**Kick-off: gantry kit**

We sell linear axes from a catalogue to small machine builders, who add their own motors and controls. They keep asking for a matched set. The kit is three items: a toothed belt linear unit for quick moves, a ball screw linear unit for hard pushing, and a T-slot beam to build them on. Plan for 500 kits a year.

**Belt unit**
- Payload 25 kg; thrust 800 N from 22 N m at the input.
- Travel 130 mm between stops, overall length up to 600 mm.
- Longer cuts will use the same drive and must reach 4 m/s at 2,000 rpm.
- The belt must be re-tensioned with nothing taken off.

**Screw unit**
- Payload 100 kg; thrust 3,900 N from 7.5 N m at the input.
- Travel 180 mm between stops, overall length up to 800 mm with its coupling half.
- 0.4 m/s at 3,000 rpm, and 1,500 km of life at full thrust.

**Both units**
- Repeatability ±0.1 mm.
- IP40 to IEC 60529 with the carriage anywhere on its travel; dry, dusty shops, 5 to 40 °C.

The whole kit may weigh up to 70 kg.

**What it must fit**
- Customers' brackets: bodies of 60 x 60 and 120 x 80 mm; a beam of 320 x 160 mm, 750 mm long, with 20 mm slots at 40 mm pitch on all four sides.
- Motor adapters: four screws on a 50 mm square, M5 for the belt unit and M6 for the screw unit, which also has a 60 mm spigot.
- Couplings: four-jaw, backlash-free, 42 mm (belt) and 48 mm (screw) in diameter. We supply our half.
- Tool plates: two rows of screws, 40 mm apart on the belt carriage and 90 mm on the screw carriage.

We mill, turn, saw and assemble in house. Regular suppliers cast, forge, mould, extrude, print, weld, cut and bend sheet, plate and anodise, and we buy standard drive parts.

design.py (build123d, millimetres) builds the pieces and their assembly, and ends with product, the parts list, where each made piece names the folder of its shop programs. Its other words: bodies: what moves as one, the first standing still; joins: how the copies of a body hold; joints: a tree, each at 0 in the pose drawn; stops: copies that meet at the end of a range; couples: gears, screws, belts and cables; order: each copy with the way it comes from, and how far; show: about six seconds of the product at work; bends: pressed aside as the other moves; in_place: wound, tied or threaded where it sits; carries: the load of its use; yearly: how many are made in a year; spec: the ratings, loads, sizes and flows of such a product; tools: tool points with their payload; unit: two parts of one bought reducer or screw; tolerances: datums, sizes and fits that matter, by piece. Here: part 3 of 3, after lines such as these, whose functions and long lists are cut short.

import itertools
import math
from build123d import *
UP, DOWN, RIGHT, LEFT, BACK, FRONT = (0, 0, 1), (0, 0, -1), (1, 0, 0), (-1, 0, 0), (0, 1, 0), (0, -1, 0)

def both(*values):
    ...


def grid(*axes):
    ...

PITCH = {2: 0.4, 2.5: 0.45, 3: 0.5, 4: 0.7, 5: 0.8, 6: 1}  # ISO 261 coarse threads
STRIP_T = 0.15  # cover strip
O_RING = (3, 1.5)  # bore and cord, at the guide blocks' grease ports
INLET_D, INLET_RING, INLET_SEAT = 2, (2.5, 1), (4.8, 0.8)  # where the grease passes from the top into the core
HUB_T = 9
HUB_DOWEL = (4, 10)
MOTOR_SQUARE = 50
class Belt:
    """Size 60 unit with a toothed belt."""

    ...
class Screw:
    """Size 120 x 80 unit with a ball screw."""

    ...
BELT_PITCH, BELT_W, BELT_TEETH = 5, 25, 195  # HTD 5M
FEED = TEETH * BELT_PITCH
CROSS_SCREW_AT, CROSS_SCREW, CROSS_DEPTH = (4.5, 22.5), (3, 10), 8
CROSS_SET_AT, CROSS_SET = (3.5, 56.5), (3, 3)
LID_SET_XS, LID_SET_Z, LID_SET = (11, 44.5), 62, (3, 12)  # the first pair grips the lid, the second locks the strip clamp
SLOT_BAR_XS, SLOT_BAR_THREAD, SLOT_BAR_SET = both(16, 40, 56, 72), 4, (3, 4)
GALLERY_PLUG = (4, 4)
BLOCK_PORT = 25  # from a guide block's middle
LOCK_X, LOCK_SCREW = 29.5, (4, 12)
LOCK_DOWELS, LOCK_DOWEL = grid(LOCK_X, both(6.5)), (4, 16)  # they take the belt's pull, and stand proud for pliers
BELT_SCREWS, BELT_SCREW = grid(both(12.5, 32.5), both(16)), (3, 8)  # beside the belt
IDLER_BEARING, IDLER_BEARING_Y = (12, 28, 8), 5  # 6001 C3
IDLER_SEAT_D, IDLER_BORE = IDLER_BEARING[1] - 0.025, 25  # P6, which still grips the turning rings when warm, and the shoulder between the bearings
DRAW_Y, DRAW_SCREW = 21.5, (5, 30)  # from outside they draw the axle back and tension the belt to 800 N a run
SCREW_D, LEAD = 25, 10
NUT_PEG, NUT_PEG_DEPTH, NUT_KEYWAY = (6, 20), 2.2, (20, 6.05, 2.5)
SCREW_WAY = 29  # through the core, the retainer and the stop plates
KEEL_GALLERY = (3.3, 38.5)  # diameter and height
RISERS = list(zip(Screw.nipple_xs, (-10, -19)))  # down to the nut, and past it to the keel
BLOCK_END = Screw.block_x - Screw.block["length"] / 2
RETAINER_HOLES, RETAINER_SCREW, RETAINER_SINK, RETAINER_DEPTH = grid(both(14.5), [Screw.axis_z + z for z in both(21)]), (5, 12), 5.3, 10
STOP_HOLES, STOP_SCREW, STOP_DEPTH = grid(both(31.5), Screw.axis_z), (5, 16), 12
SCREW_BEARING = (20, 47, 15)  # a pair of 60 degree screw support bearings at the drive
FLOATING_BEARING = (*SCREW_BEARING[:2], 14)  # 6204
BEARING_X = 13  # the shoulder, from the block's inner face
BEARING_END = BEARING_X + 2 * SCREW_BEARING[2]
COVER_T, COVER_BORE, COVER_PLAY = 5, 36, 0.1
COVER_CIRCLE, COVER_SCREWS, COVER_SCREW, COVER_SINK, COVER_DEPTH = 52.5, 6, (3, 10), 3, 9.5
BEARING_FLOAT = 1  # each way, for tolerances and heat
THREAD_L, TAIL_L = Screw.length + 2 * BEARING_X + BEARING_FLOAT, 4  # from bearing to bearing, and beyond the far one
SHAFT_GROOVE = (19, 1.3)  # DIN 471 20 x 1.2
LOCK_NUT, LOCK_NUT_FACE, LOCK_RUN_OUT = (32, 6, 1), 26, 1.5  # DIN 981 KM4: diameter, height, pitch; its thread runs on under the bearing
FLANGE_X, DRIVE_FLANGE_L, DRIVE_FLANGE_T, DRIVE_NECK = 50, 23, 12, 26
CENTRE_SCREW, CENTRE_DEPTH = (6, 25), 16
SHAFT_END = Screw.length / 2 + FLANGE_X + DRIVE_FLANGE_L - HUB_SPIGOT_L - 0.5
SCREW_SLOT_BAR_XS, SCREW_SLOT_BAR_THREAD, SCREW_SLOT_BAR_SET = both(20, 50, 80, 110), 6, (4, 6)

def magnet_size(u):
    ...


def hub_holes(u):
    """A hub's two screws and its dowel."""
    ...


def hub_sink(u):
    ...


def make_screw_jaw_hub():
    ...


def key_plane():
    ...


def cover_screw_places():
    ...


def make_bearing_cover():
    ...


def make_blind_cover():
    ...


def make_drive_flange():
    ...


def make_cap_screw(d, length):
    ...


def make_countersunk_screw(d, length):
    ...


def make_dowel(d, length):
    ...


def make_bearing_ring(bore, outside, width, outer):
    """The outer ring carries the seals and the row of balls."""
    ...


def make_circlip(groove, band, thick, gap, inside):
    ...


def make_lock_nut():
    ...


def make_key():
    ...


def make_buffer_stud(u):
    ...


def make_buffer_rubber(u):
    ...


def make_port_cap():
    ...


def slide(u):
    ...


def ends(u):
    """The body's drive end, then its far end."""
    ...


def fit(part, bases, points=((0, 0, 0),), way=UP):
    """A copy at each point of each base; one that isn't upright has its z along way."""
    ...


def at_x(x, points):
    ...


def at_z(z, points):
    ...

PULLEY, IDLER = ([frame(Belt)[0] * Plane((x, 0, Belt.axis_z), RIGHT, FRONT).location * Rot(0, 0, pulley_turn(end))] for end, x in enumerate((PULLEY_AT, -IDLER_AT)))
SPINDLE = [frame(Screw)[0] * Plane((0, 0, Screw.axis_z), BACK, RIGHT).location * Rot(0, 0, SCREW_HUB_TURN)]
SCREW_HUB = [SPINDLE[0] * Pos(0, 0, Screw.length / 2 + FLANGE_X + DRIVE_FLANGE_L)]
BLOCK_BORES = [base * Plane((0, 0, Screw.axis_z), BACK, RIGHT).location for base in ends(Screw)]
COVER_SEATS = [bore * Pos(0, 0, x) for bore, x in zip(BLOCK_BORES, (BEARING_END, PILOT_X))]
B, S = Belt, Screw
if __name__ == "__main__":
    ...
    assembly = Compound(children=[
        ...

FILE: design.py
        *fit(make_port_cap(), ends(S), at_x(S.end_l, S.ports), RIGHT),  # Counterbore cap
        *fit(make_buffer_stud(S), ends(S), at_x(0, S.buffer_places), LEFT),  # Screw buffer stud
        *fit(make_buffer_rubber(S), ends(S), at_x(0, S.buffer_places), LEFT),  # Screw buffer
        *fit(make_bearing_ring(*SCREW_BEARING, False), BLOCK_BORES[:1], grid(0, 0, (BEARING_X, BEARING_X + SCREW_BEARING[2]))),  # Fixed bearing inner ring
        *fit(make_bearing_ring(*SCREW_BEARING, True), BLOCK_BORES[:1], grid(0, 0, (BEARING_X, BEARING_X + SCREW_BEARING[2]))),  # Fixed bearing outer ring
        *fit(make_lock_nut(), BLOCK_BORES[:1], [(0, 0, BEARING_END)]),  # Lock nut
        *fit(make_bearing_cover(), COVER_SEATS[:1]),  # Bearing cover
        *fit(make_bearing_ring(*FLOATING_BEARING, False), BLOCK_BORES[1:], [(0, 0, BEARING_X + BEARING_FLOAT)]),  # Floating bearing inner ring
        *fit(make_bearing_ring(*FLOATING_BEARING, True), BLOCK_BORES[1:], [(0, 0, BEARING_X + BEARING_FLOAT)]),  # Floating bearing outer ring
        *fit(make_circlip(SHAFT_GROOVE[0], 2.6, 1.2, 3.6, False), BLOCK_BORES[1:], [(0, 0, BEARING_X + BEARING_FLOAT + FLOATING_BEARING[2])]),  # Shaft circlip
        *fit(make_blind_cover(), COVER_SEATS[1:]),  # Blind cover
        *fit(make_cap_screw(*COVER_SCREW), COVER_SEATS, at_z(COVER_T - COVER_SINK, cover_screw_places())),  # Bearing cover screw
        *fit(make_key(), [SPINDLE[0] * key_plane().location]),  # Parallel key
        *fit(make_drive_flange(), SCREW_HUB),  # Drive flange
        *fit(make_dowel(*HUB_DOWEL), SCREW_HUB, [(*hub_holes(S)[1], -HUB_DOWEL[1] / 2)]),  # Screw hub dowel
        *fit(make_screw_jaw_hub(), SCREW_HUB),  # Screw jaw hub
        *fit(make_cap_screw(*S.hub_screw), SCREW_HUB, at_z(HUB_T - hub_sink(S), hub_holes(S)[0])),  # Screw hub screw
        *fit(make_countersunk_screw(*CENTRE_SCREW), SCREW_HUB, [(0, 0, HUB_T)]),  # Centre screw
    ])


# ================================================================ product
def made(name, material, finish, **more):
    return {name: {"folder": name.lower().replace(" ", "_"), "material": material, "finish": finish, **more}}


def bought(name, sold_as, material, finish, grams, **more):
    return {name: {"bought": sold_as, "material": material, "finish": finish, "grams": grams, **more}}


def standard(norm, sizes, finish="zinc steel"):
    return {name: {"bought": f"{norm} {'' if norm == 'ISO2338' else 'M'}{d}x{length}", "finish": finish} for name, (d, length) in sizes.items()}


def thread(male, d, start, end, pitch=None):
    return {"male": male, "d": d, "pitch": pitch or PITCH[d], "from": list(start), "to": list(end)}


def copies(name, last=1, first=1):
    return [f"{name}-{number}" for number in range(first, last + 1)]


def at_end(name, each, end):
    """The copies at the drive end (0) or at the far end (1)."""
    return copies(name, each * (end + 1), each * end + 1)


def put(names, way=UP, travel=60):
    return {"put": names, "from": list(way), "travel": travel}


def from_ends(name, each, travel=60, ways=(RIGHT, LEFT)):
    return [put(at_end(name, each, end), way, travel) for end, way in enumerate(ways)]


def from_sides(name, each):
    """Into both sides of both housings."""
    return [put(at_end(name, each, k), way, 20) for k, way in enumerate(BORE_WAYS)]


def group(name, steps, way, travel):
    return [{"group": name, "steps": steps}, put(["@" + name], way, travel)]


def as_laid(u, way):
    return list(Vector(*way).rotate(Axis.Z, u.turn))


def steps_as_laid(u, steps):
    """Steps that are written in a unit's own axes."""
    turn = {"from": lambda way: as_laid(u, way), "path": lambda path: [as_laid(u, move) for move in path], "steps": lambda inner: steps_as_laid(u, inner)}
    return [{word: turn[word](value) if word in turn else value for word, value in step.items()} for step in steps]


def bearing(name, number):
    return [f"{name} inner ring-{number}", f"{name} outer ring-{number}"]


def unit_pieces(u, unit):
    """What both units have, each in its own size."""
    rail = f"profile rail {u.rail_l} long with two carriages, size {'15 low, 9.9 kN' if u is Belt else '25 flanged, 26.5 kN'}, with O-ring grease ports"
    buffer = "polyurethane rubber stop buffer {} x {}, stud M{} x {}, 90 Shore A".format(*u.buffer)
    block_threads = [thread(False, u.block_screw[0], (x, y, u.block["height"]), (x, y, u.block["height"] - 5)) for x, y in grid(both(u.block_holes[0] / 2), both(u.block_holes[1] / 2))]
    nipple = f"stainless cone-head grease nipple M{u.nipple_thread}, {u.nipple_hexagon} across flats"
    pick = 0 if u is Belt else 1
    return {
        **made(f"{unit} body", EXTRUDED, SILVER),
        **made(f"{unit} threaded bar", "mild steel S235", "zinc steel"),
        **made(f"{unit} core", EXTRUDED, "aluminium"),
        **made(f"{unit} carriage top", EXTRUDED, SILVER),
        **made(f"{unit} slide pad", "acetal (POM)", "white plastic"),
        **made(f"{unit} deflector", "acetal (POM)", "black plastic"),
        **made(f"{unit} end cover", "PA6-GF30", "#2a2a2c plastic"),
        **made(f"{unit} side wiper", "felt", "black felt"),
        **made(f"{unit} strip wiper", "felt", "black felt"),
        **made(f"{unit} strip clamp", PLATE, BLACK),
        **made(f"{unit} strip plate", "steel DC01", "blackened steel"),
        **made(f"{unit} jaw hub", "aluminium 7075-T6", "bright aluminium"),
        **bought(f"{unit} rail", rail, "bearing steel", "ground steel", (520, 1700)[pick]),
        **bought(f"{unit} guide block", rail, "bearing steel", "ground steel", (150, 590)[pick], **({"threads": block_threads} if u is Belt else {})),
        **bought(f"{unit} magnet strip", "self-adhesive magnetic tape {} x {}, cut from the roll".format(*magnet_size(u)), "rubber-bonded ferrite", "dark grey plastic", (5, 13)[pick]),
        **bought(f"{unit} cover strip", f"magnetic stainless precision strip {u.strip_w} x {STRIP_T}, cut and punched to length", "stainless steel 430", "bright stainless steel", (16, 41)[pick], flexible=True),
        **bought(f"{unit} buffer stud", buffer, "zinc steel", "zinc steel", (2, 12)[pick], threads=[thread(True, u.buffer[2], (0, 0, 0), (0, 0, -u.buffer[3]))]),
        **bought(f"{unit} buffer", buffer, "TPU", "black rubber", (3, 10)[pick]),
        **bought(f"{unit} grease nipple", nipple, "stainless steel 303", "bright steel", (1.5, 3.1)[pick], threads=[thread(True, u.nipple_thread, (0, 0, 0.5 - u.nipple_thread), (0, 0, 0))]),
        f"{unit} port seal": {"bought": "ORING {}x{}".format(*O_RING)},
        f"{unit} inlet seal": {"bought": "ORING {}x{}".format(*INLET_RING)},
        **standard("ISO4762", {
            f"{unit} rail screw": u.rail_screw, f"{unit} top screw": u.mount_screw,
            f"{unit} cover screw": u.cover_screw, f"{unit} strip tension screw": u.pull_screw, f"{unit} hub screw": u.hub_screw,
        }),
        **standard(("ISO7380", "ISO4762")[pick], {f"{unit} block screw": u.block_screw}),
        **standard(("ISO7380", "ISO10642")[pick], {f"{unit} strip screw": u.clamp_screw}, "blackened steel"),
        **standard("ISO4026", {f"{unit} grease plug": u.grease_plug}),
        **standard("ISO2338", {f"{unit} top dowel": u.top_dowel, f"{unit} body dowel": u.body_dowel, f"{unit} hub dowel": HUB_DOWEL}, "ground steel"),
    }


def carriage_copies(u, unit):
    counts = {
        "guide block": 2, "port seal": 2, "core": 1, "block screw": 8, "grease plug": len(u.nipple_xs), "inlet seal": len(u.nipple_xs), "slide pad": 1, "top dowel": 2,
        "carriage top": 1, "top screw": len(u.mounts), "deflector": 4, "deflector screw": 8, "side wiper": 2,
        "grease nipple": len(u.nipple_xs), "end cover": 2, "strip wiper": 2, "cover screw": 4,
    }
    return [copy for name, count in counts.items() for copy in copies(f"{unit} {name}", count)]


def unit_joins(unit, dowelled):
    glued = [(f"{unit} magnet strip", 2, "body"), (f"{unit} side wiper", 2, "carriage top")]
    pressed = [(f"{unit} body dowel", 4, "body"), (f"{unit} top dowel", 2, "core"), (f"{unit} slide pad", 1, "core")]
    joins = [[copy, f"{unit} {host}-1", how] for how, kinds in (("glue", glued), ("press", pressed)) for name, count, host in kinds for copy in copies(name, count)]
    return joins + [[f"{unit} strip wiper-{k}", f"{unit} end cover-{k}", "glue"] for k in (1, 2)] + [[f"{unit} hub dowel-1", dowelled, "press"]]


def locked(name, count, hosts):
    """Threadlocker on the copies of a piece, which are shared evenly among their hosts."""
    return [[copy, hosts[k * len(hosts) // count], "glue"] for k, copy in enumerate(copies(name, count))]


def body_steps(u, unit):
    return [
        put([f"{unit} body-1"], UP, 100),
        put(copies(f"{unit} magnet strip", 2)),
        put([f"{unit} threaded bar-1"], RIGHT, u.length + 10),
        put([f"{unit} rail-1"], UP, u.height),
        put(copies(f"{unit} rail screw", len(u.rail_xs)), UP, u.height),
    ]


def core_steps(u, unit):
    return [put(copies(f"{unit} grease plug", len(u.nipple_xs)), FRONT, 10), put([f"{unit} slide pad-1"]), put(copies(f"{unit} top dowel", 2))]


def closing_steps(u, unit):
    """The strip goes over the core and into its clamps; the carriage top comes down on it."""
    under, over = (copies("Belt strip clamp", 2), copies("Belt strip plate", 2)) if u is Belt else (copies("Screw strip plate", 4), copies("Screw strip clamp", 2))
    return [
        put(under),
        {"put": [f"{unit} cover strip-1"], "in_place": "threaded"},
        put(over),
        put(copies(f"{unit} strip screw", 2 * len(u.clamp_ys))),
        put(copies(f"{unit} inlet seal", len(u.nipple_xs))),
        *group(f"{unit} top", [
            put([f"{unit} carriage top-1"]),
            put(copies(f"{unit} deflector", 4), DOWN),
            put(copies(f"{unit} deflector screw", 8)),
            put(copies(f"{unit} side wiper", 2), DOWN),
            put(copies(f"{unit} grease nipple", len(u.nipple_xs)), FRONT, 20),
        ], UP, 60),
        put(copies(f"{unit} top screw", len(u.mounts))),
    ]


def cover_steps(u, unit):
    steps = []
    for k, side in ((1, 1), (2, -1)):
        steps.append({"group": f"{unit} cover {k}", "steps": [put([f"{unit} end cover-{k}"]), put([f"{unit} strip wiper-{k}"], DOWN, 10)]})
        steps.append({"put": [f"@{unit} cover {k}"], "path": [[side * u.cover_l, 0, 0], [0, 0, 40]]})
    return steps + from_ends(f"{unit} cover screw", 2)


def buffer_steps(u, unit, end):
    each = len(u.buffer_places)
    return [put([stud, rubber], (LEFT, RIGHT)[end], 30) for stud, rubber in zip(at_end(f"{unit} buffer stud", each, end), at_end(f"{unit} buffer", each, end))]


def lock_steps(end):
    """A belt end is clamped in the open; its lock is then pushed in from the body's end, and pinned through the opening."""
    lock = [put([f"Belt lock-{end + 1}"]), put([f"Belt clamp plate-{end + 1}"]), put(at_end("Belt clamp screw", len(BELT_SCREWS), end))]
    return [*group(f"belt lock {end + 1}", lock, (RIGHT, LEFT)[end], Belt.length / 2 + Belt.carriage), put(at_end("Belt lock dowel", 2, end)), put([f"Belt lock screw-{end + 1}"])]


def end_plate_steps(end):
    way = (RIGHT, LEFT)[end]
    plate = [put([f"End plate-{end + 1}"]), *buffer_steps(Belt, "Belt", end)]
    return [*group(f"end plate {end + 1}", plate, way, 40), put(at_end("End plate screw", 4, end), way, 30)]


def pulley_steps():
    """The housing goes over the belt's loop, and the bare pulley into the loop from the side, while the tension screws are slack."""
    steps = [put(["Pulley housing-1"], RIGHT, Belt.end_l), put(["Pulley-1"], FRONT)]
    for k, cap in ((1, "Hub ring-1"), (2, "Bore cap-1")):
        steps += [put(names, BORE_WAYS[k - 1], 30) for names in ([f"Pulley flange-{k}"], [f"Pulley shim-{k}"], bearing("Pulley bearing", k), [f"Bore circlip-{k}"], [cap])]
    return steps

def idler_steps():
    """The idler's flanges pass the belt only while its other loop is empty. The housing goes over it; axle and caps follow from the sides."""
    steps = [put(["Idler housing-1"], LEFT, Belt.end_l), put(["Idler axle-1"], FRONT)]
    steps += [put([f"{name}-{k}"], way, 30) for name in ("Axle circlip", "Axle cap") for k, way in enumerate(BORE_WAYS[2:], 1)]
    return steps + [put(copies("Tension screw", 2), LEFT, 40)]


def grease_way(u, nipple_x, port):
    """From behind a nipple to the port of a guide block or of the ball nut."""
    start, end = (list((slide(u)[0] * Pos(*point)).position) for point in ((nipple_x, u.inlet_y, u.groove_z), port))
    return {"of": "grease", "bar": 10, "in": start, "out": end, "bore": 1.5}


EXTRUDED, PLATE = "aluminium 6063-T6", "aluminium 6061-T6"
SILVER, BLACK = "anodised aluminium", "black anodised"
BORE_WAYS = (FRONT, BACK, BACK, FRONT)
HOUSINGS = ["Pulley housing-1", "Idler housing-1"]
SUPPORT_BEARING = "sealed ball screw support bearing {} x {} x {}, 60 degrees, 23 kN axial, matched back to back with preload".format(*SCREW_BEARING)
BALL_SCREW = f"ball screw and cylindrical nut {SCREW_D} x {LEAD}, thread {THREAD_L} long, ends machined, 29 kN"
BELT_RANGE, SCREW_RANGE = ([side * u.travel - u.carriage for side in (-1, 1)] for u in (Belt, Screw))
BELT_STROKE, SCREW_STROKE = ([side * (u.travel - u.reserve) - u.carriage for side in (-1, 1)] for u in (Belt, Screw))
BELT_TOOL, SCREW_TOOL = (list((slide(u)[0] * Pos(0, 0, u.top_z)).position) for u in (Belt, Screw))
LOCK_NUT_Z = Screw.length / 2 + BEARING_END - LOCK_RUN_OUT

product = {
    "name": "Gantry kit: belt unit 60, ball screw unit 120 x 80 and beam 320 x 160",
    "yearly": 500,
    "pieces": {
        **made("Beam", EXTRUDED, SILVER),
        **unit_pieces(Belt, "Belt"),
        **made("Belt lock", "aluminium 7075-T6", "aluminium"),
        **made("Belt clamp plate", "stainless steel 304", "stainless steel"),
        **made("Slot bar", "steel C45", "zinc steel"),
        **made("End plate", PLATE, "aluminium"),
        **made("Pulley housing", PLATE, BLACK),
        **made("Idler housing", PLATE, BLACK),
        **made("Pulley", PLATE, SILVER),
        **made("Idler", PLATE, SILVER, set=True),
        **made("Idler axle", "steel C45", "blackened steel"),
        **made("Axle cap", PLATE, BLACK),
        **made("Pulley flange", "stainless steel 304", "stainless steel"),
        **bought("Pulley shim", "shim ring DIN 988 35 x 45 x 0.5", "spring steel", "bright steel", 2.4),
        **made("Hub ring", PLATE, BLACK),
        **made("Bore cap", PLATE, BLACK),
        **made("Housing lid", "PA6-GF30", "#4a4846 plastic"),
        **bought("Toothed belt", f"timing belt round-tooth {BELT_PITCH} mm, {BELT_W} wide, open, polyurethane with steel cords, cut to {BELT_TEETH} teeth", "TPU", "white plastic", 115, flexible=True),
        **bought("Pulley bearing inner ring", "sealed ball bearing 6907 C3, 35 x 55 x 10", "bearing steel", "ground steel", 25),
        **bought("Pulley bearing outer ring", "sealed ball bearing 6907 C3, 35 x 55 x 10", "bearing steel", "ground steel", 50),
        **bought("Bore circlip", "bore circlip DIN 472 55 x 2, groove 58 x 2.15", "spring steel", "blackened spring steel", 9),
        **bought("Idler bearing inner ring", "sealed ball bearing 6001 C3, 12 x 28 x 8", "bearing steel", "ground steel", 7),
        **bought("Idler bearing outer ring", "sealed ball bearing 6001 C3, 12 x 28 x 8", "bearing steel", "ground steel", 15),
        **bought("Axle circlip", "shaft circlip DIN 471 12 x 1, groove 11.5 x 1.1", "spring steel", "blackened spring steel", 0.5),
        **standard("ISO4762", {"Tension screw": DRAW_SCREW, "Belt lock screw": LOCK_SCREW, "End plate screw": Belt.port_screw}),
        **standard("ISO2338", {"Belt lock dowel": LOCK_DOWEL}, "ground steel"),
        **standard("ISO10642", {"Belt clamp screw": BELT_SCREW, "Belt deflector screw": Belt.deflector_screw, "Housing screw": CROSS_SCREW, "Centre screw": CENTRE_SCREW, "Stop plate screw": STOP_SCREW}),
        **standard("ISO4026", {"Gallery plug": GALLERY_PLUG, "Slot bar set screw": SLOT_BAR_SET, "Screw slot bar set screw": SCREW_SLOT_BAR_SET, "Nut set screw": NUT_PEG, "Riser plug": Screw.grease_plug}),
        **standard("ISO4026", {"Housing set screw": CROSS_SET, "Lid set screw": LID_SET}, "blackened steel"),
        **unit_pieces(Screw, "Screw"),
        **made("Nut retainer", PLATE, "aluminium"),
        **made("Grease nozzle", "brass C360", "brass"),
        **made("Stop plate", "mild steel S235", "zinc steel"),
        **made("Screw slot bar", "steel C45", "zinc steel"),
        **made("Bearing block", PLATE, BLACK),
        **made("Bearing cover", "steel C45", "blackened steel"),
        **made("Blind cover", PLATE, BLACK),
        **made("Drive flange", "steel C45", "chrome"),
        **bought("Ball screw", BALL_SCREW, "bearing steel", "bright steel", 2200, threads=[
            thread(True, SCREW_BEARING[0], (0, 0, LOCK_NUT_Z), (0, 0, Screw.length / 2 + FLANGE_X), LOCK_NUT[2]),
            thread(False, CENTRE_SCREW[0], (0, 0, SHAFT_END), (0, 0, SHAFT_END - CENTRE_DEPTH)),
        ]),
        **bought("Ball nut", BALL_SCREW, "bearing steel", "grey steel", 480),
        **bought("Fixed bearing inner ring", SUPPORT_BEARING, "bearing steel", "ground steel", 45),
        **bought("Fixed bearing outer ring", SUPPORT_BEARING, "bearing steel", "ground steel", 85),
        "Floating bearing inner ring": {"bought": "BEARING 6204"},
        "Floating bearing outer ring": {"bought": "BEARING 6204"},
        **bought("Lock nut", "slotted nut DIN 981 KM4, M20 x 1", "steel C45", "blackened steel", 19, threads=[thread(False, SCREW_BEARING[0], (0, 0, 0), (0, 0, LOCK_NUT[1]), LOCK_NUT[2])]),
        **bought("Shaft circlip", "shaft circlip DIN 471 20 x 1.2, groove 19 x 1.3", "spring steel", "blackened spring steel", 1.3),
        **bought("Parallel key", "parallel key DIN 6885 A 5 x 5 x 16", "steel C45", "bright steel", 3),
        **bought("Counterbore cap", "ribbed counterbore cap 11 for M6 socket screws", "TPE", "#232325 plastic", 0.3),
        **standard("ISO4762", {"Retainer screw": RETAINER_SCREW, "Screw deflector screw": Screw.deflector_screw, "Bearing block screw": Screw.port_screw, "Bearing cover screw": COVER_SCREW}),
    },
    "bodies": {
        "frame": [],
        "belt carriage": carriage_copies(Belt, "Belt") + [
            *copies("Gallery plug", 2), *copies("Belt lock", 2), *copies("Belt lock dowel", 4), *copies("Belt lock screw", 2),
            *copies("Belt clamp plate", 2), *copies("Belt clamp screw", 2 * len(BELT_SCREWS)), *copies("Slot bar", 2), *copies("Slot bar set screw", 2),
        ],
        "drive pulley": ["Pulley-1", *copies("Pulley flange", 2), *copies("Pulley shim", 2), *copies("Pulley bearing inner ring", 2), "Belt hub dowel-1", "Belt jaw hub-1", *copies("Belt hub screw", 2)],
        "idler pulley": ["Idler-1", *copies("Pulley flange", 4, 3), *copies("Idler bearing outer ring", 2)],
        "screw carriage": carriage_copies(Screw, "Screw") + [
            "Ball nut-1", "Nut set screw-1", "Nut retainer-1", *copies("Retainer screw", 4), *copies("Riser plug", 3), *copies("Grease nozzle", 2),
            *copies("Stop plate", 2), *copies("Stop plate screw", 4), *copies("Screw slot bar", 2), *copies("Screw slot bar set screw", 2),
        ],
        "spindle": [
            "Ball screw-1", *copies("Fixed bearing inner ring", 2), "Lock nut-1", "Floating bearing inner ring-1", "Shaft circlip-1", "Parallel key-1",
            "Drive flange-1", "Screw hub dowel-1", "Screw jaw hub-1", *copies("Screw hub screw", 2), "Centre screw-1",
        ],
    },
    "joins": [
        *unit_joins("Belt", "Pulley-1"),
        *unit_joins("Screw", "Drive flange-1"),
        *[[copy, "Belt core-1", "press"] for copy in copies("Belt lock dowel", 4)],
        *[[copy, "Pulley-1", "press"] for copy in copies("Pulley bearing inner ring", 2)],
        *[[cap, "Pulley housing-1", "press"] for cap in ("Hub ring-1", "Bore cap-1")],
        *[[copy, "Pulley housing-1", "snap"] for copy in copies("Bore circlip", 2)],
        *[[copy, "Idler-1", "press"] for copy in copies("Idler bearing outer ring", 2)],
        *[["Idler-1", copy, "stake"] for copy in copies("Pulley flange", 4, 3)],
        *[[copy, "Idler axle-1", "snap"] for copy in copies("Axle circlip", 2)],
        *[[copy, "Screw core-1", "press"] for copy in copies("Grease nozzle", 2)],
        ["Shaft circlip-1", "Ball screw-1", "snap"],
        *[[cap, f"Bearing block-{k // 4 + 1}", "press"] for k, cap in enumerate(copies("Counterbore cap", 8))],
        *locked("Belt hub screw", 2, ["Pulley-1"]),
        *locked("Tension screw", 2, ["Idler axle-1"]),
        *locked("Belt cover screw", 4, ["Belt carriage top-1"]),
        *locked("Lid set screw", 8, HOUSINGS),
        *locked("Housing set screw", 4, HOUSINGS),
        *locked("Slot bar set screw", 2, copies("Slot bar", 2)),
        *locked("Screw slot bar set screw", 2, copies("Screw slot bar", 2)),
        *locked("Screw hub screw", 2, ["Drive flange-1"]),
        *locked("Centre screw", 1, ["Ball screw-1"]),
        *locked("Lock nut", 1, ["Ball screw-1"]),
        *locked("Nut set screw", 1, ["Screw core-1"]),
        *locked("Screw cover screw", 4, ["Screw carriage top-1"]),
        *locked("Screw strip tension screw", 4, copies("Screw strip clamp", 2)),
        *locked("Gallery plug", 2, ["Belt core-1"]),
        *locked("Belt grease plug", 1, ["Belt core-1"]),
        *locked("Screw grease plug", 2, ["Screw core-1"]),
        *locked("Riser plug", 3, ["Screw core-1"]),
    ],
    "joints": [
        {"name": "belt carriage", "type": "slide", "on": "frame", "moves": "belt carriage", "at": BELT_TOOL, "axis": as_laid(Belt, RIGHT), "range": BELT_RANGE},
        *[{"name": name, "type": "hinge", "on": "frame", "moves": name, "at": list(place.position), "axis": as_laid(Belt, BACK)} for name, place in zip(("drive pulley", "idler pulley"), PULLEY + IDLER)],
        {"name": "screw carriage", "type": "slide", "on": "frame", "moves": "screw carriage", "at": SCREW_TOOL, "axis": list(RIGHT), "range": SCREW_RANGE},
        {"name": "spindle", "type": "hinge", "on": "frame", "moves": "spindle", "at": list(SPINDLE[0].position), "axis": list(RIGHT)},
    ],
    "stops": [
        {"joint": "belt carriage", "at": BELT_RANGE[1], "between": ["Belt lock-1", "Belt buffer-1"]},
        {"joint": "belt carriage", "at": BELT_RANGE[0], "between": ["Belt lock-2", "Belt buffer-3"]},
        {"joint": "screw carriage", "at": SCREW_RANGE[1], "between": ["Stop plate-1", "Screw buffer-1"]},
        {"joint": "screw carriage", "at": SCREW_RANGE[0], "between": ["Stop plate-2", "Screw buffer-3"]},
    ],
    "couples": [
        {"follows": "drive pulley", "drive": "belt carriage", "ratio": 360 / FEED, "between": ["Pulley-1", "Belt lock-1"], "belt": "Toothed belt-1"},
        {"follows": "idler pulley", "drive": "drive pulley", "ratio": 1, "between": ["Idler-1", "Pulley-1"], "belt": "Toothed belt-1"},
        {"follows": "spindle", "drive": "screw carriage", "ratio": -360 / LEAD, "between": ["Ball screw-1", "Ball nut-1"], "unit": True},
    ],
    "bends": [
        [f"{unit} cover strip-1", copy] for unit in ("Belt", "Screw")
        for name, count in (("core", 1), ("slide pad", 1), ("deflector", 4), ("deflector screw", 8), ("end cover", 2), ("strip wiper", 2)) for copy in copies(f"{unit} {name}", count)
    ] + [["Screw cover strip-1", copy] for copy in ["Ball nut-1", "Nut retainer-1", *copies("Retainer screw", 4), *copies("Riser plug", 2)]],
    "order": [
        put(["Beam-1"]),
        *steps_as_laid(Belt, [
            *body_steps(Belt, "Belt"),
            *group("belt carriage", [
                put(["Belt core-1"]),
                *from_ends("Gallery plug", 1, 30),
                put(copies("Belt port seal", 2), DOWN),
                put(copies("Belt guide block", 2), DOWN),
                put(copies("Belt block screw", 8)),
                *core_steps(Belt, "Belt"),
            ], RIGHT, Belt.length),
            *from_ends("Belt body dowel", 2, 20),
            *lock_steps(0),
            *lock_steps(1),
            *end_plate_steps(0),
            *end_plate_steps(1),
            {"put": ["Toothed belt-1"], "in_place": "threaded"},
            *group("idler", [put(["Idler-1"])] + [put(names, way, 20) for k, way in enumerate(BORE_WAYS[2:], 1) for names in (bearing("Idler bearing", k), [f"Pulley flange-{k + 2}"])], FRONT, 60),
            *idler_steps(),
            *pulley_steps(),
            *from_sides("Housing screw", 1),
            *from_sides("Housing set screw", 1),
            *closing_steps(Belt, "Belt"),
            *from_ends("Belt strip tension screw", 2),
            put(copies("Slot bar", 2), RIGHT, Belt.top_l + 10),
            put(copies("Slot bar set screw", 2)),
            *cover_steps(Belt, "Belt"),
            put(copies("Housing lid", 2)),
            *from_sides("Lid set screw", 2),
            put(["Belt hub dowel-1"], FRONT, 20),
            put(["Belt jaw hub-1"], FRONT, 20),
            put(copies("Belt hub screw", 2), FRONT, 40),
        ]),
        *body_steps(Screw, "Screw"),
        *group("screw carriage", [
            put(["Screw core-1"]),
            put(copies("Riser plug", 2)),
            put(["Riser plug-3"], FRONT, 20),
            *core_steps(Screw, "Screw"),
            *from_ends("Grease nozzle", 1, 120),
            put(["Ball screw-1", "Ball nut-1"], LEFT, Screw.length + 100),
            put(["Nut set screw-1"], BACK, 30),
            put(["Nut retainer-1"], LEFT, Screw.length),
            put(copies("Retainer screw", 4), LEFT, 120),
            *from_ends("Screw port seal", 1, 120),
            *from_ends("Screw guide block", 1, 120),
            put(copies("Screw block screw", 8), DOWN),
            put(copies("Stop plate", 2), DOWN),
            *from_ends("Stop plate screw", 2, 30),
        ], RIGHT, Screw.length + 100),
        *closing_steps(Screw, "Screw"),
        put(copies("Screw slot bar", 2), RIGHT, Screw.top_l + 10),
        put(copies("Screw slot bar set screw", 2)),
        *cover_steps(Screw, "Screw"),
        *from_ends("Screw body dowel", 2, 20),
        *[step for end, way in enumerate((RIGHT, LEFT)) for step in group(f"bearing block {end + 1}", [put([f"Bearing block-{end + 1}"]), *buffer_steps(Screw, "Screw", end)], way, 90)],
        *from_ends("Bearing block screw", 4),  # left slack until the bearings are in
        *from_ends("Screw strip tension screw", 2),
        put(bearing("Fixed bearing", 1), RIGHT),
        put(bearing("Fixed bearing", 2), RIGHT),
        put(["Lock nut-1"], RIGHT),
        put(["Bearing cover-1"], RIGHT),
        put(bearing("Floating bearing", 1), LEFT),
        put(["Shaft circlip-1"], LEFT),
        put(["Blind cover-1"], LEFT),
        *from_ends("Bearing cover screw", COVER_SCREWS),
        *from_ends("Counterbore cap", 4, 10),  # once each block is tightened, with the carriage run up to it
        put(["Parallel key-1"], (SPINDLE[0] * key_plane().location).z_axis.direction, 6),
        put(["Drive flange-1"], RIGHT),
        put(["Screw hub dowel-1"], RIGHT, 20),
        put(["Screw jaw hub-1"], RIGHT, 20),
        put([*copies("Screw hub screw", 2), "Centre screw-1"], RIGHT),
    ],
    "tolerances": {"Idler": {"features": [{"at": [IDLER_SEAT_D / 2, 0, z], "size": "JS6"} for z in both(IDLER_BEARING_Y + IDLER_BEARING[2] / 2)]}},  # the seats are drawn at the middle of P6
    "show": [
        {"move": {"belt carriage": BELT_STROKE[0], "screw carriage": SCREW_STROKE[1]}, "seconds": 1.5},
        {"move": {"belt carriage": BELT_STROKE[1], "screw carriage": SCREW_STROKE[0]}, "seconds": 2.5},
        {"move": {"belt carriage": BELT_STROKE[0], "screw carriage": 0}, "seconds": 1.5},
        {"move": {"belt carriage": 0}, "seconds": 1},
    ],
    # Sold as bare axes: motor, gearbox, brake, encoder, switches and their cables are the customer's, so there are no drives.
    "tools": [{"on": "Belt carriage top-1", "at": BELT_TOOL, "payload_kg": Belt.payload}, {"on": "Screw carriage top-1", "at": SCREW_TOOL, "payload_kg": Screw.payload}],
    "carries": [{"on": ["Belt carriage top-1"], "newtons": 10 * Belt.payload}, {"on": ["Screw carriage top-1"], "newtons": 10 * Screw.payload}],
    "spec": {
        "grams": 61000,
        "ip": 40,
        "work": [
            {"drive": "drive pulley", "by": "motor", "out": "belt carriage", "travel": 2 * Belt.travel, "newtons": Belt.thrust, "rated": 1000 * Belt.torque},
            {"drive": "spindle", "by": "motor", "out": "screw carriage", "travel": 2 * Screw.travel, "newtons": Screw.thrust, "rated": 1000 * Screw.torque},
        ],
        "flows": [
            *[grease_way(Belt, Belt.nipple_xs[0], (x, 0, Belt.foot_z - 3)) for x in both(Belt.block_x - BLOCK_PORT)],
            *[grease_way(Screw, Screw.nipple_xs[1], (x, 0, KEEL_GALLERY[1])) for x in both(BLOCK_END + 3)],
            grease_way(Screw, Screw.nipple_xs[0], (*RISERS[0], Screw.axis_z + SCREW_WAY / 2 + 2)),
        ],
        "mates": [[copy, f"holes {MOTOR_SQUARE}"] for copy in ("Pulley housing-1", "Bearing block-1")],
        "loads": [{"joint": "drive pulley", "newton_metres": Belt.torque}, {"joint": "spindle", "newton_metres": Screw.torque}],
    },
}
